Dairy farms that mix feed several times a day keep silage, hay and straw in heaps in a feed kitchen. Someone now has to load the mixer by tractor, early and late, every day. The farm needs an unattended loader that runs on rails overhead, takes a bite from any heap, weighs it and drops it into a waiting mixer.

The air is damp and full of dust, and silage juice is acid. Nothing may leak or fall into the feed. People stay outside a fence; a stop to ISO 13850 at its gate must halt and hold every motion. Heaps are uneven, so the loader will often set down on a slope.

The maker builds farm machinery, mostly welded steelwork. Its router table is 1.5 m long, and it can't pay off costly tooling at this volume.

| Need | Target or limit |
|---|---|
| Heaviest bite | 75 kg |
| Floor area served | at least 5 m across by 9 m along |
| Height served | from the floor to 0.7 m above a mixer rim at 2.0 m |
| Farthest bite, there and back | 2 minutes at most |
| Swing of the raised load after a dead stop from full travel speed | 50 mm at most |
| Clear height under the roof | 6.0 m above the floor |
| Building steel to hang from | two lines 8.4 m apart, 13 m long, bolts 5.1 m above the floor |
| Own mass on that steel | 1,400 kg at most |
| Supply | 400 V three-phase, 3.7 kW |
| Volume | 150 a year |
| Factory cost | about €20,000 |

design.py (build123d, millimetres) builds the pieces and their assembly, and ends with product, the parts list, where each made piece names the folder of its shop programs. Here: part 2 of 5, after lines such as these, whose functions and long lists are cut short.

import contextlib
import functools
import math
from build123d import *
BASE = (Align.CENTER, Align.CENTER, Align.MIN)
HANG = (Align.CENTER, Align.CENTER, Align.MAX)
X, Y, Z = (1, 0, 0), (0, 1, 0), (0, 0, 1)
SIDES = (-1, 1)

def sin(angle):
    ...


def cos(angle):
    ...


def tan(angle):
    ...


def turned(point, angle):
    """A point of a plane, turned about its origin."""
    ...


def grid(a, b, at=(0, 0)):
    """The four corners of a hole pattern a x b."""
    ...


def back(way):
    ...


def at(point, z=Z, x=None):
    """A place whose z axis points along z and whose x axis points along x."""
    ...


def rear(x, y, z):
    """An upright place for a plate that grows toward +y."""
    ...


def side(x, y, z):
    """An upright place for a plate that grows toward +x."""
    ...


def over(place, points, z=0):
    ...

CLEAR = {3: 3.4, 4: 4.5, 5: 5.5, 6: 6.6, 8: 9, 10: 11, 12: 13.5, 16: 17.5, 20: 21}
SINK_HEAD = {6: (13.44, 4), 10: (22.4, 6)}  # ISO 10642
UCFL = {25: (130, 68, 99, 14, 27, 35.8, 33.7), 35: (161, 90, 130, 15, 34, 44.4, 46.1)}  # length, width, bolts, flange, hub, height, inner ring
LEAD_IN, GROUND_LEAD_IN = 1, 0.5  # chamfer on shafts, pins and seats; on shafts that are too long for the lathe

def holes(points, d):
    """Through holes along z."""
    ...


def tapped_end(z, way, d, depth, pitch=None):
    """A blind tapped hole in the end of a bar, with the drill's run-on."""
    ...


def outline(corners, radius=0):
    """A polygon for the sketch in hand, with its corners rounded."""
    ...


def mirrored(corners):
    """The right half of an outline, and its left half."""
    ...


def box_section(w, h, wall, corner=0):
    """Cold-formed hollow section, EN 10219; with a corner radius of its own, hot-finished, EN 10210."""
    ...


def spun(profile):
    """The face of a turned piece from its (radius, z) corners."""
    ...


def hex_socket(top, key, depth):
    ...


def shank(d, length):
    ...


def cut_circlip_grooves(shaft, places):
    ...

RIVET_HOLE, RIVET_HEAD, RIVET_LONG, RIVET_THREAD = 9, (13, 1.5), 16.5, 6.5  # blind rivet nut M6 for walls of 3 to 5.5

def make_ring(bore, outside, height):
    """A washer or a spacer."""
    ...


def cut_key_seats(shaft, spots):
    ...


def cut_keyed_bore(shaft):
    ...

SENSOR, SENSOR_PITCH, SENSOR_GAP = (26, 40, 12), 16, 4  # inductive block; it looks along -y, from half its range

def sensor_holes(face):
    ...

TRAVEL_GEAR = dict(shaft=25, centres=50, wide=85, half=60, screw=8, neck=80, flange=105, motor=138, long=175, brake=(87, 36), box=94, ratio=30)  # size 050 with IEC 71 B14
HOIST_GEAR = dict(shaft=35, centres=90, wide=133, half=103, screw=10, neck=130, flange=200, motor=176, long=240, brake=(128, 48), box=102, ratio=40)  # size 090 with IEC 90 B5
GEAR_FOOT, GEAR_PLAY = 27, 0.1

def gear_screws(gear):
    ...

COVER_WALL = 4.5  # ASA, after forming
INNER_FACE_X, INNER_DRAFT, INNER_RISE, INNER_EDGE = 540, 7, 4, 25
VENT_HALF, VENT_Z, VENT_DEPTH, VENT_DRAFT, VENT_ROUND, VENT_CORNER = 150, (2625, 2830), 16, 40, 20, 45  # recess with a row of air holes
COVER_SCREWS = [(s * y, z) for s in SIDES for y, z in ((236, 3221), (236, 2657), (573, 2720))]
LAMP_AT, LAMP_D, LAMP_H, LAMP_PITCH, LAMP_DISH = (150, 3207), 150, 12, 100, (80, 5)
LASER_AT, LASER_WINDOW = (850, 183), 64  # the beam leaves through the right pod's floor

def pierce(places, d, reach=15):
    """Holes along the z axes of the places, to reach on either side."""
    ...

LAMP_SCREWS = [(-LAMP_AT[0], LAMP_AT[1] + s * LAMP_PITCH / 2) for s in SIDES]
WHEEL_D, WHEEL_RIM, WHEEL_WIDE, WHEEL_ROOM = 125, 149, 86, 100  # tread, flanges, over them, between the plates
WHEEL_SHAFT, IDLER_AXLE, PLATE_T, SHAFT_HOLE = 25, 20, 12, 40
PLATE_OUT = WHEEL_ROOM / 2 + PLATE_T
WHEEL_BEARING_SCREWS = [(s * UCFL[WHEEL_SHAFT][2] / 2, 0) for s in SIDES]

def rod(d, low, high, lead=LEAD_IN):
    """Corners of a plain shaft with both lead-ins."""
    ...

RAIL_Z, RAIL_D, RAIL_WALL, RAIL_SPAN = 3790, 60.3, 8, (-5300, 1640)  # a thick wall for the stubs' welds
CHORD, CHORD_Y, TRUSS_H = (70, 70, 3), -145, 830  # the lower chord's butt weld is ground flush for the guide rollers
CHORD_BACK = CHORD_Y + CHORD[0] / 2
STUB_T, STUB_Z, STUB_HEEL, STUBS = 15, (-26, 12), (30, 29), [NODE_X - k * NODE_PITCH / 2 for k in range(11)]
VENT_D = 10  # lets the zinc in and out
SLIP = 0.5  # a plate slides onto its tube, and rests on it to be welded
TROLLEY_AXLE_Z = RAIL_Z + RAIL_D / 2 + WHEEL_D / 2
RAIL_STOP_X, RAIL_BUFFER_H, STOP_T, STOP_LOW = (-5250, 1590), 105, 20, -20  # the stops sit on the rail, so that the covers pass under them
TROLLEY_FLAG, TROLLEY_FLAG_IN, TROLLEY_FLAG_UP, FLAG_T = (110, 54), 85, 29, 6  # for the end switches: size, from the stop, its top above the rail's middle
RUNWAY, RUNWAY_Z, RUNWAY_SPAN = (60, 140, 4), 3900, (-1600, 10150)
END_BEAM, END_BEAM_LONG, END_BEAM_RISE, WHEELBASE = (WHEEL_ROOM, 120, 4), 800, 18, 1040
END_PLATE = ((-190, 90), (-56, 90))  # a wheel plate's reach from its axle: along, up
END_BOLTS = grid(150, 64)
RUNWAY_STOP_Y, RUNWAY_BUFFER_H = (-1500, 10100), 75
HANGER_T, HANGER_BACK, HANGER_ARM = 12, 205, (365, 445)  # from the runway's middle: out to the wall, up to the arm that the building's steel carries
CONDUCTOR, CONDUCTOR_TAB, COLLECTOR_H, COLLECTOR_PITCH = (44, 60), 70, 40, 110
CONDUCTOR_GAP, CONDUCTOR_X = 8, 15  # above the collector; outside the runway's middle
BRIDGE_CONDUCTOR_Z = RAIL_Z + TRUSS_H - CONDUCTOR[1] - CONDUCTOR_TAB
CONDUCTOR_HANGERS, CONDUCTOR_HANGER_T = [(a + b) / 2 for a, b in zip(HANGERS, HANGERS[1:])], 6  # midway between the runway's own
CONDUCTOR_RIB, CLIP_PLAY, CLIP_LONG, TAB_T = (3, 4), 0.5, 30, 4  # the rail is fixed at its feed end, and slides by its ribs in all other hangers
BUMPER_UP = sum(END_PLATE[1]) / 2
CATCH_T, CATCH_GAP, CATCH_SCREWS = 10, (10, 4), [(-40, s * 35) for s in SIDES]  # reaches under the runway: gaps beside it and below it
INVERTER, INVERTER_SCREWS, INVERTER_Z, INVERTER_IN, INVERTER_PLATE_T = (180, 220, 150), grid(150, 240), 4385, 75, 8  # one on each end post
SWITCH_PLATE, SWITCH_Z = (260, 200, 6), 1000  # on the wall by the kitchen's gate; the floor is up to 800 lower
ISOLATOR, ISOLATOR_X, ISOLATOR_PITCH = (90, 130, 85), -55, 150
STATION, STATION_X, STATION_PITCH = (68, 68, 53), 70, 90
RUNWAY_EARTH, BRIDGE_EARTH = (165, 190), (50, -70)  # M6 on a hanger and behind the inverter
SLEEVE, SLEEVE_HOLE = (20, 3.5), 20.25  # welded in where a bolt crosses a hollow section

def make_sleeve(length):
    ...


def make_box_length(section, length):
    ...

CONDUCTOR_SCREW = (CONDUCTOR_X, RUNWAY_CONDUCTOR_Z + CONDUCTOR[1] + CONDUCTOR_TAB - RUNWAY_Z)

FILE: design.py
def make_runway_stop():
    with BuildPart() as stop:
        with BuildSketch():
            add(outline(mirrored([(22, 0), (26, RUNWAY_BUFFER_H + 26)])))
        extrude(amount=STOP_T)
        holes([(0, RUNWAY_BUFFER_H)], 8)
    return stop.part


def make_runway_hanger():
    """A C that reaches round the end carriage; x points away from the kitchen."""
    low, high = HANGER_ARM
    mark = [(125, RUNWAY[1] / 2), (56, RUNWAY[1] / 2), (48, 52)]  # the bridge's reference switch passes over this step
    with BuildPart() as hanger:
        with BuildSketch():
            add(outline([(RUNWAY[0] / 2, -60), (HANGER_BACK, -60), (HANGER_BACK, high), (CONDUCTOR_X - 14, high), (CONDUCTOR_X - 14, low), (125, low), *mark, (RUNWAY[0] / 2, 52)], 6))
        extrude(amount=HANGER_T)
        holes([(x, high - 30) for x in (60, 165)], CLEAR[16])  # for the building's steel
        holes([CONDUCTOR_SCREW], 8)
        holes([RUNWAY_EARTH], 6)
    return hanger.part


def make_conductor_hanger():
    """A light C that carries the conductor only; it stays below the bridge's reference switch."""
    low, high = HANGER_ARM[0], HANGER_ARM[0] + 45
    with BuildPart() as hanger:
        extrude(outline([(RUNWAY[0] / 2, -60), (160, -20), (160, high), (CONDUCTOR_X - 14, high), (CONDUCTOR_X - 14, low), (125, low), (125, 20), (RUNWAY[0] / 2, 20)], 6), CONDUCTOR_HANGER_T)
        holes([CONDUCTOR_SCREW], 8)
    return hanger.part


def make_conductor_bracket():
    with BuildPart() as bracket:
        with BuildSketch():
            add(outline([(CHORD_BACK, -26), (22, -22), (22, 22), (CHORD_BACK, 26)]))
        extrude(amount=PLATE_T)
        holes([(0, 0)], 8)
    return bracket.part


def add_conductor_tab(z):
    with Locations((0, CONDUCTOR[1] + CLIP_PLAY, z)):
        Box(30, CONDUCTOR_TAB + 15, TAB_T, align=(Align.CENTER, Align.MIN, Align.MIN))
    pierce([Pos(0, CONDUCTOR[1] + CONDUCTOR_TAB, z)], CLEAR[8])


def make_conductor(span, tabs):
    """Enclosed conductor rail along z, open below, with its feed cap and its fixed point at the first tab."""
    wide, high = CONDUCTOR
    with BuildPart() as rail:
        with BuildSketch(Plane.XY.offset(span[0])):
            Rectangle(wide, high, align=(Align.CENTER, Align.MIN))
            with Locations((0, high)):
                Rectangle(wide + 2 * CONDUCTOR_RIB[0], CONDUCTOR_RIB[1], align=(Align.CENTER, Align.MAX))
            with Locations((0, 4)):
                Rectangle(wide - 8, high - 8, align=(Align.CENTER, Align.MIN), mode=Mode.SUBTRACT)
            Rectangle(18, 10, mode=Mode.SUBTRACT)
        extrude(amount=span[1] - span[0])
        with Locations((0, 0, span[0])):
            Box(wide, high, 30, align=(Align.CENTER, Align.MIN, Align.MAX))
        with Locations((0, high, tabs[0])):
            Box(wide, 4, CLIP_LONG, align=(Align.CENTER, Align.MIN, Align.MIN))
        add_conductor_tab(tabs[0])
    return rail.part


def make_sliding_hanger():
    """In the conductor's coordinates; the rail hangs on its lips."""
    inner, low = CONDUCTOR[0] / 2 + CLIP_PLAY, CONDUCTOR[1] - CONDUCTOR_RIB[1]
    outer, top = inner + CONDUCTOR_RIB[0], CONDUCTOR[1] + CLIP_PLAY
    with BuildPart() as hanger:
        extrude(outline(mirrored([(outer, top), (outer, low), (inner, low), (inner, low - 4), (outer + 3, low - 4), (outer + 3, top + 4)])), CLIP_LONG)
        add_conductor_tab(0)
    return hanger.part


def make_collector():
    with BuildPart() as collector:
        Box(COLLECTOR_PITCH + 16, 40, 6, align=BASE)
        Box(80, 40, COLLECTOR_H, align=BASE)
        Box(70, 12, COLLECTOR_H + CONDUCTOR_GAP + 30, align=BASE)  # the blade with the brushes
        holes([(s * COLLECTOR_PITCH / 2, 0) for s in SIDES], CLEAR[6])
    return collector.part


def make_isolator():
    with BuildPart() as isolator:
        Box(*ISOLATOR, align=BASE)
        fillet(isolator.edges().filter_by(Axis.Z), 8)
        Box(40, ISOLATOR_PITCH + 18, 6, align=BASE)
        with Locations((0, 0, ISOLATOR[2])):
            Cylinder(30, 6, align=BASE)
            Box(12, 56, 26, align=BASE)  # the handle takes a padlock
        holes([(0, s * ISOLATOR_PITCH / 2) for s in SIDES], CLEAR[6])
    return isolator.part


def make_stop_station():
    with BuildPart() as station:
        Box(*STATION, align=BASE)
        fillet(station.edges().filter_by(Axis.Z), 5)
        Box(30, STATION_PITCH + 18, 6, align=BASE)
        holes([(0, s * STATION_PITCH / 2) for s in SIDES], CLEAR[6])
    return station.part


MUSHROOM = [(0, 39), (14, 38), (20, 33), (20, 26), (11, 20), (11, 11), (14.75, 11), (14.75, 0)]  # head 40 to ISO 13850


def make_station_head():
    with BuildPart() as head:
        revolve(spun([*MUSHROOM, (0, 0)]))
    return head.part


SWITCH_SCREWS = [(x, s * pitch / 2) for x, pitch in ((ISOLATOR_X, ISOLATOR_PITCH), (STATION_X, STATION_PITCH)) for s in SIDES]


def make_switch_plate():
    with BuildPart() as plate:
        with BuildSketch():
            RectangleRounded(*SWITCH_PLATE[:2], 8)
        extrude(amount=SWITCH_PLATE[2])
        holes(grid(SWITCH_PLATE[0] - 30, SWITCH_PLATE[1] - 30), CLEAR[8])  # for the wall's anchors
        holes(SWITCH_SCREWS, 6)
    return plate.part


def make_inverter_plate():
    with BuildPart() as plate:
        with BuildSketch():
            RectangleRounded(INVERTER[0] + 20, INVERTER[1] + 50, 8)
        extrude(amount=INVERTER_PLATE_T)
        holes([*INVERTER_SCREWS, BRIDGE_EARTH], 6)
    return plate.part


def make_bridge_inverter():
    with BuildPart() as inverter:
        Box(*INVERTER, align=BASE)
        fillet(inverter.edges().group_by(Axis.Z)[-1], 10)
        Box(INVERTER[0], INVERTER[1] + 40, 6, align=BASE)
        with Locations((0, INVERTER[1] / 2, 110)):
            Cylinder(5, 120, rotation=(-90, 0, 0), align=BASE)  # aerial
        holes(INVERTER_SCREWS, CLEAR[6])
    return inverter.part


def make_post_flange():
    with BuildPart() as flange:
        with BuildSketch():
            RectangleRounded(190, 104, 8)
        extrude(amount=PLATE_T)
        holes(END_BOLTS, CLEAR[12])
    return flange.part


COLLECTOR_Y = 200  # on the end beam, from its middle
END_SLEEVES = [at((0, up, run), X) for run, up in END_BOLTS]


def make_end_beam():
    with BuildPart() as beam:
        extrude(box_section(*END_BEAM), END_BEAM_LONG / 2, both=True)
        pierce(END_SLEEVES, SLEEVE_HOLE, WHEEL_ROOM)
        pierce([at((-CONDUCTOR_X, END_BEAM[1] / 2, COLLECTOR_Y + s * COLLECTOR_PITCH / 2), Y) for s in SIDES], RIVET_HOLE)
    return beam.part


def end_plate_outline():
    (x0, x1), (y0, y1) = END_PLATE
    return outline([(x0, y0 + 22), (x0 + 90, y0), (x1, y0), (x1, y1), (x0 + 90, y1), (x0, y1 - 22)], 4)


BRIDGE_END_SENSOR = (-75, END_PLATE[1][1] + 6)  # it looks up at a flag
BRIDGE_END_PLACE = Location(BRIDGE_END_SENSOR, 180)
BRIDGE_END_HOLES = over(BRIDGE_END_PLACE, sensor_holes((0, 0)))


def make_drive_plate():
    with BuildPart() as plate:
        extrude(end_plate_outline(), PLATE_T)
        holes([(0, 0)], SHAFT_HOLE)
        holes(WHEEL_BEARING_SCREWS, 12)
        holes([(x, -y) for x, y in gear_screws(TRAVEL_GEAR)], 8)
        holes(BRIDGE_END_HOLES, 4)
    return plate.part


BRIDGE_SENSOR = (-115, SENSOR_GAP - WHEEL_D / 2)  # it looks down at the runway's hangers


def make_idler_plate():
    with BuildPart() as plate:
        extrude(end_plate_outline(), PLATE_T)
        holes([(0, 0)], IDLER_AXLE + 0.3)
        holes(sensor_holes(BRIDGE_SENSOR) + BRIDGE_END_HOLES, 4)
    return plate.part


def make_bumper_plate():
    with BuildPart() as plate:
        with BuildSketch():
            RectangleRounded(2 * PLATE_OUT, 120, 6)
        extrude(amount=PLATE_T)
        holes(CATCH_SCREWS, 10)
    return plate.part


def make_runway_catch():
    """Keeps an end carriage's flanges on the runway; the origin is the bumper plate's middle."""
    beside, toe = -RUNWAY[0] / 2 - CATCH_GAP[0], -BUMPER_UP - WHEEL_D / 2 - RUNWAY[1] - CATCH_GAP[1]
    with BuildPart() as catch:
        extrude(outline([(beside + 12, 52), (beside - 40, 52), (beside - 40, toe - 38), (12, toe - 24), (12, toe), (beside, toe), (beside, -64), (beside + 12, -52)], 4), CATCH_T)
        holes(CATCH_SCREWS, CLEAR[10])
    return catch.part


# ---------------------------------------------------------------- Trolley
BEAM, BEAM_Y, BEAM_Z, BEAM_LONG = (60, 70, 3), 180, 3630, 1600
BEAM_TOP, BEAM_IN, BEAM_OUT = BEAM_Z + BEAM[1] / 2, BEAM_Y - BEAM[0] / 2, BEAM_Y + BEAM[0] / 2
CARRIAGE_X, CARRIAGE_HALF, CARRIAGE_TOP, CARRIAGE_LOW = 475, 105, 117, -58  # its wheel; its box about the axle
CAP_T, CAP_LOW = 6, -30  # it meets the rail's buffers
FOOT_X, FOOT_T, FOOT_BOLT_X, GUSSET = (200, 380), 15, (225, 355), (120, 80)
FOOT_TOP = BEAM_TOP + FOOT_T
GUIDE_X, GUIDE_D, GUIDE_WIDE, GUIDE_PLAY, GUIDE_BOSS_D, GUIDE_FACE = -80, 32, 14, 0.6, 28, -117  # cam followers above and below the chord
GUIDE_UP = [RAIL_Z + s * (CHORD[1] / 2 + GUIDE_PLAY + GUIDE_D / 2) - TROLLEY_AXLE_Z for s in SIDES]
GUIDE_STUD, GUIDE_SEAT, GUIDE_PITCH, GUIDE_TAP = (12, 25), 12, 1.5, 28  # KR32: a plain shank in 12 H7, then M12 x 1.5
GUIDE_SPIGOT = (20, 10)  # locates the upper boss for welding
GUIDE_BLOCK, GUIDE_BLOCK_X, GUIDE_SCREWS, GUIDE_SCREW_TAP = (70, 30, 71), 345, [(s * 20, 0) for s in SIDES], 24  # the lower boss stands on the foot plate
GUIDE_SHIM = 1  # 0.5 to 2, to set the lower roller's play to the chord as built
GUIDE_BLOCK_Y, GUIDE_BLOCK_UP = GUIDE_FACE + GUIDE_BLOCK[1] / 2, TROLLEY_AXLE_Z + GUIDE_UP[0] - FOOT_TOP - GUIDE_SHIM
HOME_SENSOR = (-45, RAIL_Z + STUB_Z[1] + SENSOR_GAP - TROLLEY_AXLE_Z)  # it counts the rail's stubs
END_SENSOR = (85, RAIL_Z + TROLLEY_FLAG_UP + SENSOR_GAP - TROLLEY_AXLE_Z)  # it sees only its flag, 90 before the buffer, and gives the axis its zero
MAST, MAST_PLATE_T = (40, 40, 2), 6
AERIAL, AERIAL_AT = (20, 120), (-50, 72)  # on the mast, in sight of the bridge's
MAST_LONG = BRIDGE_CONDUCTOR_Z - CONDUCTOR_GAP - COLLECTOR_H - MAST_PLATE_T - TROLLEY_AXLE_Z - CARRIAGE_TOP
TOP_PIVOT_Z, LUG_T, HEAD_PLATE = 3577, 8, (150, 370, 6)
CABLE_SLOT, CABLE_SLOT_Z, TRUNK_Z, BEAM_TIES, LINER_T = (72, 32), 3644, 3649, (-187, 15), 2  # the cables to the left pod pass both lugs with their plugs
SADDLE, SADDLE_DROP, SADDLE_RUN, SADDLE_FOOT = (64, 18), 18, 16, 3  # holds them under each foot plate: loop, its middle, from its screw
ROLLER_D, ROLLER_RIM, ROLLER_Z, ROLLER_HALF = 60, 72, 3623, 33
ROLLER_AXLE, ROLLER_SEAT, ROLLER_BEARING, ROLLER_RACE = 25, 47, 12, (32, 32.5)  # 6005: bore, outside, width, between its rings
ROLLER_PRESS = 0.08  # of the bearings in the plastic roller
ROLLER_BORE, ROLLER_SHIM = 42, 2.5  # between the bearings; at each end of the axle, chosen to fill the gap between the beams
STRAP_Y, STRAP_WIDE, STRAP_T, STRAP_ROOM = 110, 50, 2, 54
STRAP_PIN = 12  # the spacer tube in each eye
STRANDS = range(STRAP_T // 2 - STRAP_WIDE // 2, STRAP_WIDE // 2, 2 * STRAP_T)  # a free length of strap is a row of round strands of its thickness
ROLLER_X = -(ROLLER_D + STRAP_T) / 2
SIDE_X, SIDE_T, SIDE_Z, CHEEK_T = INNER_FACE_X + COVER_WALL + RIVET_HEAD[1], 4, (2635, 3373), 6
SIDE_BOLT_X = (600, 760)
DRUM_X, DRUM_Z, DRUM_SHAFT, DRUM_SLOT = 740, 3495, 35, 42
CORE_D, CORE_T, CORE_GAP, COIL_D, DRUM_D, DRUM_T = 104, 3, 7, 126, 170, 4  # the coil is 117 at the lowest and 146 at the top
STRAP_RUN, STRAP_RISE = DRUM_X + ROLLER_X, ROLLER_Z - DRUM_Z
STRAP_LEAN = math.degrees(math.atan2(STRAP_RISE, STRAP_RUN) - math.asin((COIL_D - ROLLER_D) / 2 / math.hypot(STRAP_RUN, STRAP_RISE)))
HUB_D, HUB_SPAN, HUB_SCREW, ANCHOR_R = 56, (-53, 38), -45, 40  # along the drum, from the strap's middle
DRUM_WINDOWS = (60, 180, 300)  # the strap's spacer goes in through one
ARM_Y, TORQUE_PIN = BEAM_OUT + CHEEK_T + 17, (580, 3555)
HOIST_FACE = ARM_Y + PLATE_T
LIMIT, LIMIT_UP, LIMIT_FOOT_T, LIMIT_SCREWS, LIMIT_GLANDS = (72, 80, 80), 78, 4, [(45, s * 30) for s in SIDES], (103, 133)  # geared limit switch
LIMIT_SHAFT, LIMIT_FLAT, LIMIT_SEAT, LIMIT_SET = 12, 5, 28, 12  # its shaft and flat; the stub's seat and set screw, from the drum shaft's end
LIMIT_STUB, COUPLING, COUPLING_HUB, COUPLING_UP = 40, (45, 46), 15, 28  # an Oldham coupling takes the 3 that the drum's bearings may stand off; above the cheek
DRUM_SHAFT_SPAN = (-BEAM_OUT - CHEEK_T - 26, HOIST_FACE + GEAR_FOOT + HOIST_GEAR["wide"])
DRUM_KEYS = (-STRAP_Y + 11, STRAP_Y - 11, HOIST_FACE + GEAR_FOOT + HOIST_GEAR["wide"] / 2)
DRUM_BEARING_SCREWS = [(DRUM_X, DRUM_Z + s * UCFL[DRUM_SHAFT][2] / 2) for s in SIDES]
FEELER_X, FEELER, FEELER_PITCH, FEELER_PLATE_T = -680, (62, 31, 31), 20, 4
CABINET, CABINET_Z, CABINET_SCREWS = (400, 460, 200), 3110, grid(340, 490)
TROLLEY_EARTH = (640, 3530)  # M6 on a side cheek
LASER_BOLTS, LASER, LASER_Z, LASER_PITCH, LASER_T = [(578, 2675), (578, 2725)], (60, 70, 45), 2555, 44, 5
RESISTOR, RESISTOR_AT, RESISTOR_PITCH = (60, 165, 30), (600, 3005), 190


FOOT_SLEEVES = [at((0, 0, s * x), Y) for s in SIDES for x in FOOT_BOLT_X]
FEELER_RIVET = at((0, -BEAM[1] / 2, FEELER_X), back(Y))
BEAM_SLEEVES = [at((0, 0, s * x), X) for s in SIDES for x in SIDE_BOLT_X] + [at((0, ROLLER_Z - BEAM_Z, ROLLER_X), X)]


def make_foot_sleeve():
    return make_sleeve(BEAM[1])


def make_beam_sleeve():
    return make_sleeve(BEAM[0])


def make_top_beam():
    """Along z; y is up."""
    with BuildPart() as beam:
        extrude(box_section(*BEAM), BEAM_LONG / 2, both=True)
        pierce(FOOT_SLEEVES + BEAM_SLEEVES, SLEEVE_HOLE, BEAM[1])
        pierce([FEELER_RIVET], RIVET_HOLE)
    return beam.part


def make_head_plate():
    with BuildPart() as plate:
        with BuildSketch():
            RectangleRounded(*HEAD_PLATE[:2], 8)
            with Locations((BEAM_TIES[1], -BEAM_Y)):
                SlotOverall(BEAM[0] + 24, 12, rotation=90, mode=Mode.SUBTRACT)  # for a cable tie
        extrude(amount=HEAD_PLATE[2])
    return plate.part


def lug_outline(half, height, crown, nose=20):
    """A lug from its foot at y = height to its eye at the origin."""
    return outline(mirrored([(nose, math.copysign(crown, -height)), (half, 0.45 * height), (half, height)]), 5)


def cable_slot(grow, z=0):
    with BuildSketch(Plane.XY.offset(z)) as slot:
        with Locations((0, CABLE_SLOT_Z - TOP_PIVOT_Z)):
            SlotOverall(*(size + 2 * grow for size in CABLE_SLOT))
    return slot.sketch


def make_top_lug():
    """Its upright slot keeps the scissor's top axle midway between the straps."""
    with BuildPart() as lug:
        extrude(lug_outline(50, BEAM_TOP - TOP_PIVOT_Z, BLOCK[0] / 2 - TOP_TRAVEL[0] + SLOT_RIM, BLOCK[1] / 2 + SLOT_RIM), LUG_T)
        extrude(cable_slot(0), LUG_T, mode=Mode.SUBTRACT)
        extrude(slide_slot(TOP_TRAVEL, 90), LUG_T, mode=Mode.SUBTRACT)
    return lug.part


def make_slot_grommet():
    with BuildPart() as grommet:
        extrude(cable_slot(0), LUG_T)
        for z in (-LINER_T, LUG_T):
            extrude(cable_slot(1, z), LINER_T)
        extrude(cable_slot(-LINER_T, -LINER_T), LUG_T + 2 * LINER_T, mode=Mode.SUBTRACT)
    return grommet.part


def carriage_hook():
    """The plate behind the wheel, down to the foot; x points to the nearer pod."""
    inner, outer = (x - CARRIAGE_X for x in FOOT_X)
    foot = FOOT_TOP - TROLLEY_AXLE_Z
    return outline([(inner, foot), (outer - 12, foot), (CARRIAGE_HALF, -75), (CARRIAGE_HALF, CARRIAGE_TOP), (-CARRIAGE_HALF, CARRIAGE_TOP), (-CARRIAGE_HALF, -30), (inner, foot + 30)], 4)


def carriage_face():
    return outline(mirrored([(CARRIAGE_HALF, CARRIAGE_LOW), (CARRIAGE_HALF, CARRIAGE_TOP)]), 4)


def make_drive_hook():
    with BuildPart() as hook:
        extrude(carriage_hook(), PLATE_T)
        holes([(0, 0)], SHAFT_HOLE)
        holes(gear_screws(TRAVEL_GEAR), 8)
    return hook.part


def make_idler_hook():
    with BuildPart() as hook:
        extrude(carriage_hook(), PLATE_T)
        holes([(0, 0)], IDLER_AXLE + 0.3)
    return hook.part


def make_drive_face():
    with BuildPart() as face:
        extrude(carriage_face(), PLATE_T)
        holes([(0, 0)], SHAFT_HOLE)
        holes(WHEEL_BEARING_SCREWS, 12)
        holes([(GUIDE_X, GUIDE_UP[1])], GUIDE_SPIGOT[0] + 0.2)
        holes(sensor_holes(END_SENSOR), 4)
    return face.part


def make_idler_face():
    with BuildPart() as face:
        extrude(carriage_face(), PLATE_T)
        holes([(0, 0)], IDLER_AXLE + 0.3)
        holes([(GUIDE_X, GUIDE_UP[1])], GUIDE_SPIGOT[0] + 0.2)
        holes(sensor_holes(HOME_SENSOR) + sensor_holes(END_SENSOR), 4)
    return face.part


def u_section(half, low, top, t):
    """A U of sheet, open below, bent to an inside radius of t."""
    with BuildSketch() as section:
        add(outline(mirrored([(half, low), (half, top)])))
        fillet(section.vertices().group_by(Axis.Y)[-1], 2 * t)
        with Locations((0, top - t)):
            RectangleRounded(2 * (half - t), 3 * (top - low), t, align=(Align.CENTER, Align.MAX), mode=Mode.SUBTRACT)
    return section.sketch


def make_carriage_cap():
    with BuildPart() as cap:
        extrude(u_section(CARRIAGE_HALF, CAP_LOW, CARRIAGE_TOP, CAP_T), WHEEL_ROOM / 2, both=True)
    return cap.part


def make_foot_plate():
    middle = sum(FOOT_X) / 2
    with BuildPart() as foot:
        with BuildSketch():
            RectangleRounded(FOOT_X[1] - FOOT_X[0], 2 * BEAM_Y + 40, 8)
        extrude(amount=FOOT_T)
        holes([(x - middle, s * BEAM_Y) for x in FOOT_BOLT_X for s in SIDES], CLEAR[12])
        holes([(GUIDE_BLOCK_X - middle + x, s * GUIDE_BLOCK_Y) for x, _ in GUIDE_SCREWS for s in SIDES], CLEAR[10])  # the near pair is used
        holes([(0, 0)], 5)
    return foot.part


def make_cable_saddle():
    """It hangs under z = 0; the cables run along x."""
    with BuildPart() as saddle:
        with Locations((SADDLE_RUN / 2, 0)):
            Box(SADDLE_RUN + 16, 16, SADDLE_FOOT, align=HANG)
        with Locations((SADDLE_RUN, 0)):
            Box(16, 16, SADDLE_DROP - SADDLE[1] / 2, align=HANG)
        with BuildSketch(Plane(side(SADDLE_RUN, 0, -SADDLE_DROP))):
            RectangleRounded(*(size + 2 * TIE_T for size in SADDLE), 4 + TIE_T)
            RectangleRounded(*SADDLE, 4, mode=Mode.SUBTRACT)
        extrude(amount=TIE_WIDE / 2, both=True)
        holes([(0, 0)], CLEAR[5])
    return saddle.part


def make_gusset():
    with BuildPart() as gusset:
        extrude(outline([(0, 0), (GUSSET[0], 0), (GUSSET[0], 10), (10, GUSSET[1]), (0, GUSSET[1])]), PLATE_T)
    return gusset.part


UPPER_BOSS = -PLATE_OUT - GUIDE_FACE
UPPER_BOSS_PROFILE = [*rod(GUIDE_SPIGOT[0], -GUIDE_SPIGOT[1], 0)[:3], (GUIDE_SPIGOT[0] / 2, 0), (GUIDE_BOSS_D / 2, 0), *rod(GUIDE_BOSS_D, 0, UPPER_BOSS)[3:]]


def make_upper_guide_boss():
    with BuildPart() as boss:
        revolve(spun(UPPER_BOSS_PROFILE))
        tapped_end(UPPER_BOSS, 1, GUIDE_STUD[0], GUIDE_TAP, GUIDE_PITCH)
    return boss.part


def make_lower_guide_boss():
    """A block of flat bar; the stud goes in from -y."""
    with BuildPart() as boss:
        Box(*GUIDE_BLOCK, align=BASE)
        pierce([at((0, 0, GUIDE_BLOCK_UP), Y)], GUIDE_STUD[0], GUIDE_BLOCK[1])
        with Locations(*GUIDE_SCREWS):
            tapped_end(0, -1, 10, GUIDE_SCREW_TAP)
    return boss.part


def make_guide_shim():
    with BuildPart() as shim:
        Box(*GUIDE_BLOCK[:2], GUIDE_SHIM, align=BASE)
        holes(GUIDE_SCREWS, CLEAR[10])
    return shim.part


def make_guide_stud():
    """Stud of a cam follower KR32."""
    with BuildPart() as stud:
        revolve(spun([*shank(*GUIDE_STUD), (10.5, 0), (10.5, 1), (8, 1), (8, GUIDE_WIDE - 0.4), (10.5, GUIDE_WIDE - 0.4), (10.5, GUIDE_WIDE + 1.2), (0, GUIDE_WIDE + 1.2)]))
        hex_socket(GUIDE_WIDE + 1.2, 6, 6)
    return stud.part


def make_guide_roller():
    with BuildPart() as roller:
        half = [(8.05, 1.1), (10.7, 1.1), (10.7, 0.6), (GUIDE_D / 2, 0.6)]
        revolve(spun([*half, *[(r, GUIDE_WIDE + 0.6 - z) for r, z in half[::-1]]]))
    return roller.part


def make_mast():
    return make_box_length(MAST, MAST_LONG)


def make_mast_plate():
    with BuildPart() as plate:
        with BuildSketch():
            half, (x, y) = COLLECTOR_PITCH / 2 + 12, AERIAL_AT
            add(outline([(-half, -28), (half, -28), (half, 28), (x + 17, 28), (x + 17, y + 17), (-half, y + 17)], 6))
        extrude(amount=MAST_PLATE_T)
        holes([(s * COLLECTOR_PITCH / 2, 0) for s in SIDES], 6)
        holes([(0, 0)], VENT_D)
        holes([AERIAL_AT], 12)
    return plate.part


def make_aerial():
    """Its lead leaves through its stud."""
    d, high = AERIAL
    with BuildPart() as aerial:
        revolve(spun([*shank(12, 10), (d / 2, 0), (d / 2, 20), (5, 30), (4, high), (0, high)]))
    return aerial.part


def make_side_plate():
    """Behind the grey cover's face; y is the height above the floor less that of the cabinet."""
    low, top = (z - CABINET_Z for z in SIDE_Z)
    wing, arch = COVER_SCREWS[-1], VENT_Z[1] + 15 - CABINET_Z
    lift = lambda points: [(y, z - CABINET_Z) for y, z in points]
    with BuildPart() as plate:
        corners = [(VENT_HALF + 30, arch), (VENT_HALF + 30, low), (255, low), *lift([(wing[0] + 22, wing[1] - 22), (wing[0] + 22, wing[1] + 22)]), (255, low + 130), (255, top)]
        extrude(outline(mirrored(corners), 10), SIDE_T)
        with BuildSketch():
            RectangleRounded(220, 380, 30)
        extrude(amount=SIDE_T, mode=Mode.SUBTRACT)
        holes(lift(COVER_SCREWS + LAMP_SCREWS), RIVET_HOLE)
        holes(CABINET_SCREWS, CLEAR[8])
        holes(lift([(-LAMP_AT[0], LAMP_AT[1])]), 24)  # wide of the lamp's lead
    return plate.part


def make_side_cheek():
    """Hangs the side plate from a beam; the origin is the drum's axis, x points outward."""
    local = lambda points: [(x - DRUM_X, z - DRUM_Z) for x, z in points]
    heel, toe = SIDE_X + SIDE_T, BEAM_LONG / 2 + 5
    with BuildPart() as cheek:
        extrude(outline(local([(heel, SIDE_Z[0] + 10), (heel + 62, SIDE_Z[0] + 10), (heel + 110, 3155), (toe, 3385), (toe, BEAM_TOP - 4), (heel, BEAM_TOP - 4)]), 5), CHEEK_T)
        with BuildSketch():
            with Locations((100, 0)):
                SlotCenterToCenter(200, DRUM_SLOT)  # the drum shaft slides in here
            add(outline(local([(heel + 40, 3235), (heel + 90, 3235), (heel + 170, 3375), (heel + 120, 3485), (heel + 40, 3485)]), 15))
        extrude(amount=CHEEK_T, mode=Mode.SUBTRACT)
        holes(local([(x, BEAM_Z) for x in SIDE_BOLT_X] + DRUM_BEARING_SCREWS + [TORQUE_PIN]), CLEAR[12])
        holes(local([*LASER_BOLTS, TROLLEY_EARTH, *[(RESISTOR_AT[0], RESISTOR_AT[1] + s * RESISTOR_PITCH / 2) for s in SIDES]]), 6)
        holes([(-x, y) for x, y in LIMIT_SCREWS], 6)
    return cheek.part

def make_laser_bracket():
    """The origin is the laser's lens."""
    local = lambda points: [(x - LASER_AT[0], z - LASER_Z) for x, z in points]
    (x, low), (_, high) = LASER_BOLTS
    with BuildPart() as bracket:
        extrude(outline([*local([(x - 18, high + 20), (x - 18, low - 20)]), (-70, 70), (-36, 12), (36, 12), (36, 100)], 8), LASER_T)
        with BuildSketch():
            with Locations(*local(LASER_BOLTS)):
                SlotCenterToCenter(4, CLEAR[6])  # to aim the beam
        extrude(amount=LASER_T, mode=Mode.SUBTRACT)
        holes([(s * LASER_PITCH / 2, LASER[1] / 2) for s in SIDES], 5)
    return bracket.part


def make_laser():
    with BuildPart() as laser:
        Box(*LASER, align=(Align.CENTER, Align.MIN, Align.MIN))
        chamfer(laser.edges().filter_by(Axis.Z), 4)
        with Locations(at((0, 0, LASER[2] / 2), back(Y))):
            Cylinder(19, 40, align=BASE)  # hood
            Cylinder(16, 40, align=BASE, mode=Mode.SUBTRACT)
        holes([(s * LASER_PITCH / 2, LASER[1] / 2) for s in SIDES], CLEAR[5])
    return laser.part


def make_brake_resistor():
    with BuildPart() as resistor:
        Box(*RESISTOR, align=BASE)
        with Locations((0, 0, RESISTOR[2])):
            with GridLocations(10, 1, 5, 1):
                Box(4, RESISTOR[1], 8, mode=Mode.SUBTRACT)
        Box(RESISTOR[0], RESISTOR_PITCH + 20, 3, align=BASE)
        holes([(0, s * RESISTOR_PITCH / 2) for s in SIDES], CLEAR[6])
    return resistor.part


# ---------------------------------------------------------------- Hoist
def make_drum_shaft():
    with BuildPart() as shaft:
        revolve(spun(rod(DRUM_SHAFT, *DRUM_SHAFT_SPAN, GROUND_LEAD_IN)))
        cut_key_seats(DRUM_SHAFT, DRUM_KEYS)
        with Locations((0, 0, DRUM_SHAFT_SPAN[0])):
            Cylinder(LIMIT_SHAFT / 2, LIMIT_SEAT, align=BASE, mode=Mode.SUBTRACT)
            with Locations((0, 0, LIMIT_SEAT)):
                Cone(LIMIT_SHAFT / 2, 0, 0.3 * LIMIT_SHAFT, align=BASE, mode=Mode.SUBTRACT)  # the drill's point
        with Locations(at((0, 0, DRUM_SHAFT_SPAN[0] + LIMIT_SET), Y)):
            Cylinder(4, DRUM_SHAFT, align=BASE, mode=Mode.SUBTRACT)  # set screw
    return shaft.part


def make_limit_switch():
    """Geared switch before the drum shaft's end; its four cams are set under its lid. Its foot stands on z = 0."""
    with BuildPart() as switch:
        with Locations((0, 0, LIMIT_UP)):
            Box(*LIMIT, align=BASE)
        fillet(switch.edges().group_by(Axis.Z)[-1], 6)
        with Locations((LIMIT[0] / 2 - LIMIT_FOOT_T, 0, 0)):
            Box(LIMIT_FOOT_T, LIMIT[1], LIMIT_UP, align=(Align.MIN, Align.CENTER, Align.MIN))
            Box(25, LIMIT[1], LIMIT_FOOT_T, align=(Align.MIN, Align.CENTER, Align.MIN))
        with Locations(*[at((0, LIMIT[1] / 2, z), Y) for z in LIMIT_GLANDS]):
            Cylinder(9, 18, align=BASE)
        with Locations((0, 0, LIMIT_UP)):
            Cylinder(LIMIT_SHAFT / 2 + 0.03, 40, align=BASE, mode=Mode.SUBTRACT)
        holes(LIMIT_SCREWS, CLEAR[6])
    return switch.part


def make_flatted_shaft(low, high, flat):
    with BuildPart() as shaft:
        revolve(spun(rod(LIMIT_SHAFT - 0.02, low, high, GROUND_LEAD_IN)))
        with Locations((-LIMIT_FLAT, 0, low)):
            Box(LIMIT_SHAFT, LIMIT_SHAFT, flat, align=(Align.MAX, Align.CENTER, Align.MIN), mode=Mode.SUBTRACT)
    return shaft.part


def make_limit_shaft():
    return make_flatted_shaft(COUPLING_UP + COUPLING[1] - COUPLING_HUB, LIMIT_UP + 39.9, COUPLING_HUB + 2)


def make_limit_stub():
    return make_flatted_shaft(COUPLING_UP + COUPLING_HUB - LIMIT_STUB, COUPLING_UP + COUPLING_HUB, LIMIT_STUB)


COUPLING_SETS = (COUPLING_HUB / 2, COUPLING[1] - COUPLING_HUB / 2)


def make_limit_coupling():
    """Two hubs and the disc that slides between them, drawn as one"""
    d, long = COUPLING
    with BuildPart() as coupling:
        half = [(0, COUPLING_HUB + 0.5), (LIMIT_SHAFT / 2, COUPLING_HUB + 0.5), (LIMIT_SHAFT / 2, 0), (d / 2, 0), (d / 2, COUPLING_HUB), (d / 2 - 1, COUPLING_HUB)]
        revolve(spun([*half, *[(r, long - z) for r, z in half[::-1]]]))
        with Locations(*[at((0, 0, z), back(X)) for z in COUPLING_SETS]):
            Cylinder(4, d, align=BASE, mode=Mode.SUBTRACT)
    return coupling.part


def tube_profile(bore, d, low, high):
    """Corners of a bush with lead-ins on its bore and its outside."""
    return [(bore / 2, low + LEAD_IN), (bore / 2 + LEAD_IN, low), *rod(d, low, high)[1:-1], (bore / 2 + LEAD_IN, high), (bore / 2, high - LEAD_IN)]


HUB_PROFILE = tube_profile(DRUM_SHAFT, HUB_D, *HUB_SPAN)


def make_drum_hub():
    with BuildPart() as hub:
        revolve(spun(HUB_PROFILE))
        cut_keyed_bore(DRUM_SHAFT)
        with Locations(at((0, 0, HUB_SCREW), back(X))):
            Cylinder(4, HUB_D, align=BASE, mode=Mode.SUBTRACT)  # set screw
    return hub.part


def make_drum_flange():
    with BuildPart() as flange:
        Cylinder(DRUM_D / 2, DRUM_T, align=BASE)
        holes([(0, 0)], HUB_D + 0.3)
        holes([(ANCHOR_R, 0)], CLEAR[8])
        holes([turned((ANCHOR_R, 0), a) for a in DRUM_WINDOWS], 16)
    return flange.part


def make_drum_core():
    """A rolled ring; the strap goes in through its open seam."""
    with BuildPart() as core:
        with BuildSketch():
            Circle(CORE_D / 2)
            Circle(CORE_D / 2 - CORE_T, mode=Mode.SUBTRACT)
            Polygon((0, 0), turned((CORE_D, 0), -CORE_GAP / 2), turned((CORE_D, 0), CORE_GAP / 2), align=None, mode=Mode.SUBTRACT)
        extrude(amount=STRAP_ROOM / 2, both=True)
    return core.part


def make_strap_coil():
    """The five and a half turns that lie on the drum, and the sewn eye inside it."""
    with BuildPart() as coil:
        with BuildSketch():
            Circle(COIL_D / 2)
            Circle(CORE_D / 2, mode=Mode.SUBTRACT)
            with Locations((ANCHOR_R, 0)):
                Rectangle(COIL_D / 2 - ANCHOR_R - 2, STRAP_T, align=(Align.MIN, Align.CENTER))
                Circle(STRAP_PIN / 2 + STRAP_T)
                Circle(STRAP_PIN / 2 + 0.05, mode=Mode.SUBTRACT)
        extrude(amount=STRAP_WIDE / 2, both=True)
    return coil.part


def make_torque_arm():
    """In the gearbox's coordinates."""
    pin = (DRUM_Z - TORQUE_PIN[1], TORQUE_PIN[0] - DRUM_X)
    half = HOIST_GEAR["half"]
    with BuildPart() as arm:
        extrude(outline([(half, half), (-half, half), (-half, pin[1] - 20), (pin[0] + 22, pin[1] - 20), (half, -1.5 * HOIST_GEAR["centres"] - 14)], 10), PLATE_T)
        holes([(0, 0)], 90)
        holes(gear_screws(HOIST_GEAR), 10)
        holes([pin], CLEAR[12])
    return arm.part


TORQUE_SPACER = tube_profile(13, 30, 0, ARM_Y - BEAM_OUT - CHEEK_T)


def make_torque_spacer():
    with BuildPart() as spacer:
        revolve(spun(TORQUE_SPACER))
    return spacer.part


ROLLER_RECESS = ROLLER_HALF - ROLLER_BEARING
ROLLER_MOUTH = [((ROLLER_SEAT - ROLLER_PRESS) / 2 + lead, z) for lead, z in ((LEAD_IN, ROLLER_HALF), (0, ROLLER_HALF - LEAD_IN), (0, ROLLER_RECESS))] + [(ROLLER_BORE / 2, ROLLER_RECESS)]


def make_strap_roller():
    with BuildPart() as roller:
        half = [*ROLLER_MOUTH[::-1], (ROLLER_RIM / 2, ROLLER_HALF), (ROLLER_RIM / 2, STRAP_ROOM / 2), (ROLLER_D / 2, STRAP_ROOM / 2)]
        revolve(spun([*half, *[(r, -z) for r, z in half[::-1]]]))
    return roller.part


ROLLER_END, ROLLER_TAP = BEAM_IN - ROLLER_SHIM, 24
ROLLER_CLIPS = [at((0, 0, s * (STRAP_Y + k * (ROLLER_HALF + 0.05))), (0, 0, s * k)) for k in SIDES for s in SIDES]  # the inner two, the outer two


def make_roller_axle():
    with BuildPart() as axle:
        revolve(spun(rod(ROLLER_AXLE, -ROLLER_END, ROLLER_END)))
        cut_circlip_grooves(ROLLER_AXLE, ROLLER_CLIPS)
        for s in SIDES:
            tapped_end(s * ROLLER_END, s, 12, ROLLER_TAP)
    return axle.part


def make_feeler_plate():
    with BuildPart() as plate:
        with BuildSketch():
            RectangleRounded(50, 2 * BEAM_Y + 30, 6)
        extrude(amount=FEELER_PLATE_T)
        holes([(0, s * BEAM_Y) for s in SIDES], CLEAR[6])
        holes([(0, s * STRAP_Y + k * FEELER_PITCH / 2) for s in SIDES for k in SIDES], 4)
    return plate.part


FEELER_Z, FEELER_RUN, FEELER_ROLLER = BEAM_Z - BEAM[1] / 2 - RIVET_HEAD[1], 108, 18  # the plate's top, under the beams
FEELER_ROOT = (FEELER[0] / 2 + 10, FEELER[2] / 2)  # the lever's shaft; its roller lies on the strap
FEELER_TIP = (FEELER_RUN, DRUM_Z + (COIL_D / 2 + STRAP_T + FEELER_ROLLER / 2) / cos(STRAP_LEAN) + (DRUM_X + FEELER_X + FEELER_RUN) * tan(STRAP_LEAN) - FEELER_Z)


def make_feeler_switch():
    """Limit switch to EN 50047; it stands on z = 0."""
    with BuildPart() as switch:
        Box(*FEELER, align=BASE)
        chamfer(switch.edges().filter_by(Axis.X), 2)
        with Locations(rear(FEELER_ROOT[0], 0, FEELER_ROOT[1])):
            Box(20, 22, 21.6)
            Cylinder(3.03, 30, align=HANG, mode=Mode.SUBTRACT)
        holes([(0, k * FEELER_PITCH / 2) for k in SIDES], CLEAR[4])
    return switch.part


def make_feeler_lever():
    with BuildPart() as lever:
        with BuildSketch(Plane.XZ.offset(11)):
            SlotCenterPoint([(a + b) / 2 for a, b in zip(FEELER_ROOT, FEELER_TIP)], FEELER_TIP, 12)
        extrude(amount=4)
        with Locations(rear(FEELER_ROOT[0], -0.2, FEELER_ROOT[1])):
            Cylinder(3, 12, align=HANG)
        with BuildSketch(Plane.XZ.offset(11)):
            with Locations(FEELER_TIP):
                Circle(FEELER_ROLLER / 2)
        extrude(amount=-20)
    return lever.part


# ---------------------------------------------------------------- Scissor
LINK, LINK_PITCH, LINK_END, LINK_X = (25, 40, 3), 840, 26, 75  # section; end hole to end hole; overhang; plane
LINK_LEAN, STAGES, LINK_CORNER = 27.4, 7, 4
STAGE_H, ELBOW_Y = LINK_PITCH * sin(LINK_LEAN), LINK_PITCH / 2 * cos(LINK_LEAN)
LOW_PIVOT_Z = TOP_PIVOT_Z - STAGES * STAGE_H
LINK_SLEEVE, SLEEVE_PROUD, LINK_HOLE = (30, 41), 4, 30.25  # welded through the link at every joint: outside, length; it stands out so far toward the other plane
AXLE_D, AXLE_BORE, AXLE_PLAY, LINK_PLAY = 20, 12, 0.05, 0.3  # a ground tube, e7 before plating
LINK_BUSH, LUG_BUSH = (AXLE_D, 23, 16.5, 30, 1.5), (AXLE_D, 23, 11.5, 30, 1.5)  # steel-backed, two in each sleeve: bore, outside, length, flange, wall
SLEEVE_IN = LINK_X - LINK[0] / 2 - SLEEVE_PROUD
AXLE_SPACER = (25, 2.3, 2 * (SLEEVE_IN - LINK_BUSH[4] - LINK_PLAY))  # keeps the planes apart: tube, wall, length
AXLE_CLIPS = [at((0, 0, s * (SLEEVE_IN + LINK_SLEEVE[1] + LINK_BUSH[4] + LINK_PLAY)), (0, 0, s)) for s in SIDES]
AXLE_TIP = SLEEVE_IN + LINK_SLEEVE[1] + 7
LUG_X = [s * (AXLE_SPACER[2] - 2 * LUG_BUSH[4] - LUG_T) / 2 - LUG_T / 2 for s in SIDES]  # on the grab, lugs take the spacer's place
# Each top link slides in a level track under a beam, and their common axle in upright slots: so both lean alike, and the scissor cannot swing
TRACK_RUN, TRACK_TRAVEL, TOP_TRAVEL = 120, (-15, 16), (-50, 21)  # from the top axle down the link; the slots' room outward, and upward
TRACK_Y, TRACK_Z = TRACK_RUN * cos(LINK_LEAN), TOP_PIVOT_Z - TRACK_RUN * sin(LINK_LEAN)
BLOCK, BLOCK_FLANGE, BLOCK_BORE, BLOCK_CORNER = (36, 32, 12), (44, 2), 20.1, 5  # a slide block: along its slot, across it, along the axle; its flange
SLOT_PLAY, SLOT_RIM, FLANGE_PLAY = 0.2, 16, 0.5
SLOT_SEAT = BLOCK_FLANGE[1] + FLANGE_PLAY  # from a block's face to its plate
TRACK_X, TRACK_HALF = SLEEVE_IN + LINK_SLEEVE[1] / 2, LINK_SLEEVE[1] / 2 + LINK_BUSH[4] + LINK_PLAY  # a track axle's middle; from there to its blocks
TRACK_CLIPS, TRACK_TIP = [at((0, 0, s * (TRACK_HALF + BLOCK[2] + LINK_PLAY)), (0, 0, s)) for s in SIDES], 40
FOLD_STOP, FOLD_STOP_IN = (24, 68, 20), 2  # a rubber ring stretched onto a spacer, which keeps the folded links off their cables: bore, outside, length; from the spacer's end
CONDUIT_D, CONDUIT_BORE, CONDUIT_BEND, CONDUIT_PITCH = 21, 14, 45, 14
CONDUIT_UP, CONDUIT_OUT, CONDUIT_RUN, CONDUIT_END = LINK[1] / 2 + CONDUIT_D / 2, -38, 125, 140  # over the link; past the axle; down the link; across
POWER_D, BUS_D, ENCODER_D, SENSOR_D = 11, 9, 6, 5
CABLE_UP, TIE_T, TIE_WIDE, TIE_AT = LINK[1] / 2 + POWER_D / 2 + 0.1, 1.2, 7.6, (95, 300)


def link_with(spots):
    """Along z, with its holes along x."""
    with BuildPart() as link:
        with BuildSketch(Plane.XY.offset(spots[0] - LINK_END)):
            RectangleRounded(*LINK[:2], LINK_CORNER)
            RectangleRounded(LINK[0] - 2 * LINK[2], LINK[1] - 2 * LINK[2], LINK_CORNER - LINK[2], mode=Mode.SUBTRACT)
        extrude(amount=spots[-1] - spots[0] + 2 * LINK_END)
        pierce([at((0, 0, z), X) for z in spots], LINK_HOLE, LINK[0])
    return link.part


def make_long_link():
    return link_with((-LINK_PITCH / 2, 0, LINK_PITCH / 2))


def make_short_link():
    return link_with((0, LINK_PITCH / 2))


def make_top_link():
    return link_with((0, TRACK_RUN, LINK_PITCH / 2))


def make_link_sleeve():
    """Reamed after welding."""
    with BuildPart() as sleeve:
        add(make_ring(LINK_BUSH[1], *LINK_SLEEVE))
        chamfer(sleeve.edges().filter_by(GeomType.CIRCLE).group_by(SortBy.RADIUS)[0], LEAD_IN)
    return sleeve.part


AXLE_PROFILE, TRACK_PROFILE = (rod(AXLE_D - AXLE_PLAY, -tip, tip) for tip in (AXLE_TIP, TRACK_TIP))


def axle_with(profile, clips):
    with BuildPart() as axle:
        revolve(spun(profile))
        holes([(0, 0)], AXLE_BORE)
        cut_circlip_grooves(AXLE_D, clips)
    return axle.part


def make_scissor_axle():
    return axle_with(AXLE_PROFILE, AXLE_CLIPS)


def make_track_axle():
    return axle_with(TRACK_PROFILE, TRACK_CLIPS)


def make_slide_block():
    """It slides along x; its flange stands on z = 0, toward the link."""
    with BuildPart() as block:
        for wide, high in (BLOCK_FLANGE, BLOCK[1:]):
            with BuildSketch():
                RectangleRounded(BLOCK[0], wide, BLOCK_CORNER)
            extrude(amount=high)
        chamfer(block.edges().group_by(Axis.Z)[-1], LEAD_IN)
        holes([(0, 0)], BLOCK_BORE)
    return block.part


def slide_slot(travel, heading=0):
    """The slot for a slide block that stands at the origin."""
    with BuildSketch() as slot:
        with Locations(turned((sum(travel) / 2, 0), heading)):
            RectangleRounded(BLOCK[0] + travel[1] - travel[0], BLOCK[1] + SLOT_PLAY, BLOCK_CORNER, rotation=heading)
    return slot.sketch


def make_track_plate():
    """Welded under a beam, in pairs on a gauge bar, with 309L wire. The origin is the track axle; x points to the beam."""
    tip, half = TRACK_TRAVEL[0] - BLOCK[0] / 2 - SLOT_RIM, BLOCK[1] / 2 + SLOT_RIM
    inner, outer, top = BEAM_IN - TRACK_Y, BEAM_OUT - TRACK_Y, BEAM_TOP - BEAM[1] - TRACK_Z
    with BuildPart() as plate:
        with BuildSketch() as flat:
            add(outline([(tip, -half), (inner + SLOT_RIM, -half), (outer, half), (outer, top), (inner, top), (inner, half), (tip, half)]))
            fillet([v for v in flat.vertices() if v.Y < top - 1], 10)
        extrude(amount=LUG_T)
        extrude(slide_slot(TRACK_TRAVEL), LUG_T, mode=Mode.SUBTRACT)
    return plate.part


def make_axle_spacer():
    d, wall, long = AXLE_SPACER
    return make_ring(d - 2 * wall, d, long)


def make_fold_stop():
    return make_ring(*FOLD_STOP)


def make_conduit():
    """Corrugated conduit: z runs down the link from the axle, y is up from the link's middle."""
    def ribs(length):
        count = int(length // CONDUIT_PITCH)
        steps = [(CONDUIT_D / 2 - dip, (k + part) * length / count) for k in range(count) for dip, part in ((2, 0), (0, 0.2), (0, 0.6), (2, 0.8))]
        with BuildPart() as tube:
            revolve(spun([(CONDUIT_BORE / 2, 0), *steps, (CONDUIT_D / 2 - 2, length), (CONDUIT_BORE / 2, length)]))
        return tube.part

    corner = CONDUIT_OUT + CONDUIT_BEND
    with BuildPart() as conduit:
        with BuildSketch(Plane.XY.offset(corner)):
            with Locations((0, CONDUIT_UP)):
                Circle(CONDUIT_D / 2 - 2)
                Circle(CONDUIT_BORE / 2, mode=Mode.SUBTRACT)
        revolve(axis=Axis((CONDUIT_BEND, 0, corner), back(Y)), revolution_arc=90)
        add(Pos(0, CONDUIT_UP, corner) * ribs(CONDUIT_RUN - corner))
        add(at((CONDUIT_BEND, CONDUIT_UP, CONDUIT_OUT), X) * ribs(CONDUIT_END - CONDUIT_BEND))
    return conduit.part


def make_tie(wide, high, load, aside=0):
    """A cable tie round a bar and what lies on it, along z."""
    with BuildPart() as tie:
        for grow, mode in ((TIE_T, Mode.ADD), (0, Mode.SUBTRACT)):
            with BuildSketch():
                RectangleRounded(wide + 2 * grow, high + 2 * grow, 2 + grow)
                with Locations((aside, high / 2)):
                    SlotOverall(2 * (load + grow), load + 2 * grow, rotation=90)
            extrude(amount=TIE_WIDE / 2, both=True, mode=mode)
    return tie.part


# ---------------------------------------------------------------- Shells
# A shell is drawn shut, about its pivot: x toward the other shell, y up, z along the pivot.
PIVOT_Y, PIVOT_Z, OPEN = 560, 760, 62
SHELL_HALF, SHELL_CHEEK_T, SKIN_T = 275, 5, 3
SHELL_IN = SHELL_HALF - SHELL_CHEEK_T
BACK_CENTRE, BACK_R, BACK_SWEEP = (422, -100), 466, 57
CROWN_R, CROWN_SWEEP, CROWN_FLAT, SKIN_STRAIGHT, SKIN_TOE = 60, 41, 100, 6, 96
MOUTH, BROW, NAPE, EYE_R = PIVOT_Y - 0.5, [(504, 36), (100, 2)], 145, 48  # the closing edge; the cheek's upper edge; heading of the back tube
BACK_TUBE, HUB_TUBE, PIVOT_BOSS = (80, 40, 3), (60.3, 5.6), (48.5, 40, 5)
PIVOT_D, PIVOT_PLAY, PIVOT_BUSH = 30, 0.05, (30, 34, 26, 42, 2)  # the bosses are welded in line on a mandrel
LIP, LIP_BEVEL, LIP_LAND, LIP_SCREW = (90, 8), 30, 1.5, 68
LIP_SCREWS = [-220 + 110 * k for k in range(5)]
KNIFE, WEB_T, WEB_LONG, WEB_BAR, WEB_POST = (45, 530, 5), 3, 370, 65, 50
KNIFE_LEAD, KNIFE_SCREWS = 15, [(-31, y) for y in (-210, -70, 70, 210)]  # the knife stands out ahead of its cheek
LID_SCREWS = [(x, s * 254) for x in (50, WEB_LONG - 50) for s in SIDES]
LEVER_R, RAM_X, RAM_GAP, RAM_PIN = 190, 195, 34, 20
LEVER_PIN = turned((LEVER_R, 0), 90 + OPEN / 2)
STUD_OPEN, STUD_FLANGE, STUD_PCD, STUD_SHOULDER = (-80, -167), (66, 8), 46, 23  # the link's stud on the open near shell
NEAR_STUD, FAR_STUD = turned(STUD_OPEN, OPEN), (STUD_OPEN[0], -STUD_OPEN[1])
STUD_SCREWS = [turned((STUD_PCD / 2, 0), 45 + 90 * k) for k in range(4)]
STUD_PILOT, LINK_LEVER_T = (20, 4.5), 15  # the lever behind the cheek bears the link's pull, 7.3 kN at the actuator's stall
EYE = (16, 21, 15, 42, 66)  # rod end M16: bore, ball's width, eye's width, eye, stud
ROD_D, ROD_BACK, ROD_TAP = 25, 42, 34


def along(point, heading, run):
    return point[0] + run * cos(heading), point[1] + run * sin(heading)


def skin_path(depth):
    """Points of the skin, from its toe to the back tube, at a depth below its outside."""
    heading = 180 - BACK_SWEEP
    keel = along(BACK_CENTRE, 270, BACK_R - depth)
    back_end = along(BACK_CENTRE, heading + 90, BACK_R - depth)
    crown = along(back_end, heading, SKIN_STRAIGHT)
    crown_end = along(along(crown, heading - 90, CROWN_R - depth), heading + 90 - CROWN_SWEEP, CROWN_R - depth)
    return along(keel, 0, SKIN_TOE), keel, back_end, crown, crown_end, along(crown_end, heading - CROWN_SWEEP, CROWN_FLAT)


def draw_skin(depth):
    toe, keel, back_end, crown, crown_end, top = skin_path(depth)
    Line(toe, keel)
    RadiusArc(keel, back_end, BACK_R - depth)
    Line(back_end, crown)
    RadiusArc(crown, crown_end, CROWN_R - depth)
    Line(crown_end, top)
    return toe, top


KEEL = skin_path(0)[0][1]
TUBE_CENTRE = along(along(skin_path(0)[-1], NAPE, BACK_TUBE[0] / 2 - 7), NAPE - 90, BACK_TUBE[1] / 2 + 2.4)


def cheek_outline():
    with BuildSketch() as cheek:
        with BuildLine():
            toe, top = draw_skin(0)
            nape = along(top, NAPE, BACK_TUBE[0] - 4)
            Polyline(top, nape, (-EYE_R + 4, -10), (0, 20), BROW[1], BROW[0], (MOUTH, -15), (MOUTH, KEEL + KNIFE[1]), (MOUTH - KNIFE_LEAD, KEEL + KNIFE[1]), (MOUTH - KNIFE_LEAD, KEEL), toe)
        make_face()
        Circle(EYE_R)
    return cheek.sketch


def cut_cheek_holes():
    holes([(0, 0)], PIVOT_BOSS[0] + 0.3)
    holes([(MOUTH + x, KEEL + KNIFE[1] / 2 + y) for x, y in KNIFE_SCREWS], CLEAR[6])


def bearing_of(point):
    return math.degrees(math.atan2(point[1], point[0]))


def stud_place(point):
    """The link's stud on a shell; x points away from the pivot."""
    return Location(point, bearing_of(point))


def cut_stud_holes(point):
    holes([point], STUD_PILOT[0])
    holes([stud_place(point) * Pos(*p) for p in STUD_SCREWS], CLEAR[8])


def make_cheek():
    with BuildPart() as cheek:
        extrude(cheek_outline(), SHELL_CHEEK_T, dir=Z)
        cut_cheek_holes()
    return cheek.part


def make_link_cheek():
    with BuildPart() as cheek:
        add(make_cheek())
        cut_stud_holes(NEAR_STUD)
    return cheek.part


def lever_outline(tip, root, eye):
    """A lever from a round root at the origin to a round eye."""
    heading, reach = bearing_of(tip), math.hypot(*tip)
    lean = math.degrees(math.acos((root - eye) / reach))
    with BuildSketch() as lever:
        Circle(root)
        with Locations(tip):
            Circle(eye)
        add(outline([along(p, heading + s * lean, r) for p, s, r in (((0, 0), 1, root), (tip, 1, eye), (tip, -1, eye), ((0, 0), -1, root))]))
    return lever.sketch


def make_lever_cheek():
    with BuildPart() as cheek:
        extrude(cheek_outline(), SHELL_CHEEK_T, dir=Z)
        extrude(lever_outline(FAR_STUD, EYE_R, STUD_FLANGE[0] / 2 + 2), SHELL_CHEEK_T, dir=Z)
        cut_cheek_holes()
        cut_stud_holes(FAR_STUD)
    return cheek.part


def make_link_lever():
    reach = math.hypot(*STUD_OPEN)
    with BuildPart() as lever:
        extrude(lever_outline((reach, 0), EYE_R - 3, STUD_FLANGE[0] / 2), LINK_LEVER_T, dir=Z)
        holes([(0, -SLIP / 2)], HUB_TUBE[0] + SLIP)
        holes([(reach + x, y) for x, y in STUD_SCREWS], 8)
    return lever.part


def make_shell_skin():
    with BuildPart() as skin:
        with BuildSketch():
            with BuildLine():
                for a, b in zip(draw_skin(0), draw_skin(SKIN_T)):
                    Line(a, b)
            make_face()
        extrude(amount=SHELL_IN, both=True)
        pierce([at((MOUTH - LIP_SCREW, KEEL, z), Y) for z in LIP_SCREWS], CLEAR[10])
    return skin.part


def bevel(t, half):
    """Takes the wedge off a strip's edge at x = 0, from its face at z = 0."""
    run = (t - LIP_LAND) / tan(LIP_BEVEL)
    with BuildSketch(Plane.XZ) as wedge:
        Polygon((0, 0), (0, t - LIP_LAND), (-run, 0), align=None)
    extrude(wedge.sketch, half, both=True, mode=Mode.SUBTRACT)


def make_lip():
    """The edge is x = 0, the outside z = 0."""
    with BuildPart() as lip:
        Box(LIP[0], 2 * SHELL_HALF, LIP[1], align=(Align.MAX, Align.CENTER, Align.MIN))
        bevel(LIP[1], SHELL_HALF)
        with Locations(*[at((-LIP_SCREW, y, 0), back(Z)) for y in LIP_SCREWS]):
            CounterSinkHole(CLEAR[10] / 2, SINK_HEAD[10][0] / 2, counter_sink_angle=90)
    return lip.part


def make_cheek_knife():
    with BuildPart() as knife:
        Box(*KNIFE, align=(Align.MAX, Align.CENTER, Align.MIN))
        bevel(KNIFE[2], KNIFE[1] / 2)
        with Locations(*[at((*p, 0), back(Z)) for p in KNIFE_SCREWS]):
            CounterSinkHole(CLEAR[6] / 2, SINK_HEAD[6][0] / 2, counter_sink_angle=90)
    return knife.part


def make_back_tube():
    return make_box_length(BACK_TUBE, 2 * SHELL_IN)


def make_hub_tube():
    with BuildPart() as tube:
        Cylinder(HUB_TUBE[0] / 2, 2 * SHELL_IN)
        Cylinder(HUB_TUBE[0] / 2 - HUB_TUBE[1], 2 * SHELL_IN, mode=Mode.SUBTRACT)
    return tube.part


PIVOT_BOSS_PROFILE = tube_profile(PIVOT_BUSH[1], PIVOT_BOSS[0], -PIVOT_BOSS[1], 0)


def make_pivot_boss():
    with BuildPart() as boss:
        revolve(spun(PIVOT_BOSS_PROFILE))
    return boss.part


def make_shell_web():
    """The frame across a shell's top; x runs from its bar toward the pivot."""
    with BuildPart() as web:
        Box(WEB_LONG, 2 * SHELL_IN, WEB_T, align=(Align.MIN, Align.CENTER, Align.MIN))
        with BuildSketch():
            for s in SIDES:
                for inner, outer in ((WEB_POST, 144), (156, 240)):
                    add(outline([(WEB_BAR, s * inner), (WEB_LONG - 25, s * inner), (WEB_LONG - 25, s * outer), (WEB_BAR, s * outer)], 6))
        extrude(amount=WEB_T, mode=Mode.SUBTRACT)
        holes(LID_SCREWS, CLEAR[5])
    return web.part


def make_shell_lid():
    """Black sheet that keeps the feed from the works."""
    with BuildPart() as lid:
        extrude(outline([(35, 5 - SHELL_IN), (WEB_LONG - 10, 5 - SHELL_IN), (WEB_LONG - 10, SHELL_IN - 5), (35, SHELL_IN - 5)], 8), WEB_T)
        holes(LID_SCREWS, CLEAR[6])
    return lid.part


def make_ram_lever():
    with BuildPart() as lever:
        extrude(lever_outline(LEVER_PIN, 46, 24), LUG_T, dir=Z)
        holes([(0, -SLIP / 2)], HUB_TUBE[0] + SLIP)
        holes([LEVER_PIN], RAM_PIN)
    return lever.part


STUD_GROOVE = STUD_SHOULDER + EYE[1] + 0.2
STUD_TIP = STUD_GROOVE + 5
STUD_SPIGOT = [(0, -STUD_PILOT[1]), (STUD_PILOT[0] / 2 - 0.5, -STUD_PILOT[1]), (STUD_PILOT[0] / 2 - 0.03, 0.5 - STUD_PILOT[1]), (STUD_PILOT[0] / 2 - 0.03, 0)]
STUD_PROFILE = [*STUD_SPIGOT, (STUD_FLANGE[0] / 2, 0), (STUD_FLANGE[0] / 2, STUD_FLANGE[1]), (12, STUD_FLANGE[1]), (12, STUD_SHOULDER - 2), (10, STUD_SHOULDER), (EYE[0] / 2 - 0.02, STUD_SHOULDER),
                (EYE[0] / 2 - 0.02, STUD_TIP - LEAD_IN), (EYE[0] / 2 - LEAD_IN, STUD_TIP), (0, STUD_TIP)]


def make_link_stud():
    with BuildPart() as stud:
        revolve(spun(STUD_PROFILE))
        cut_circlip_grooves(EYE[0], [Pos(0, 0, STUD_GROOVE)])
        holes(STUD_SCREWS, CLEAR[8])
    return stud.part
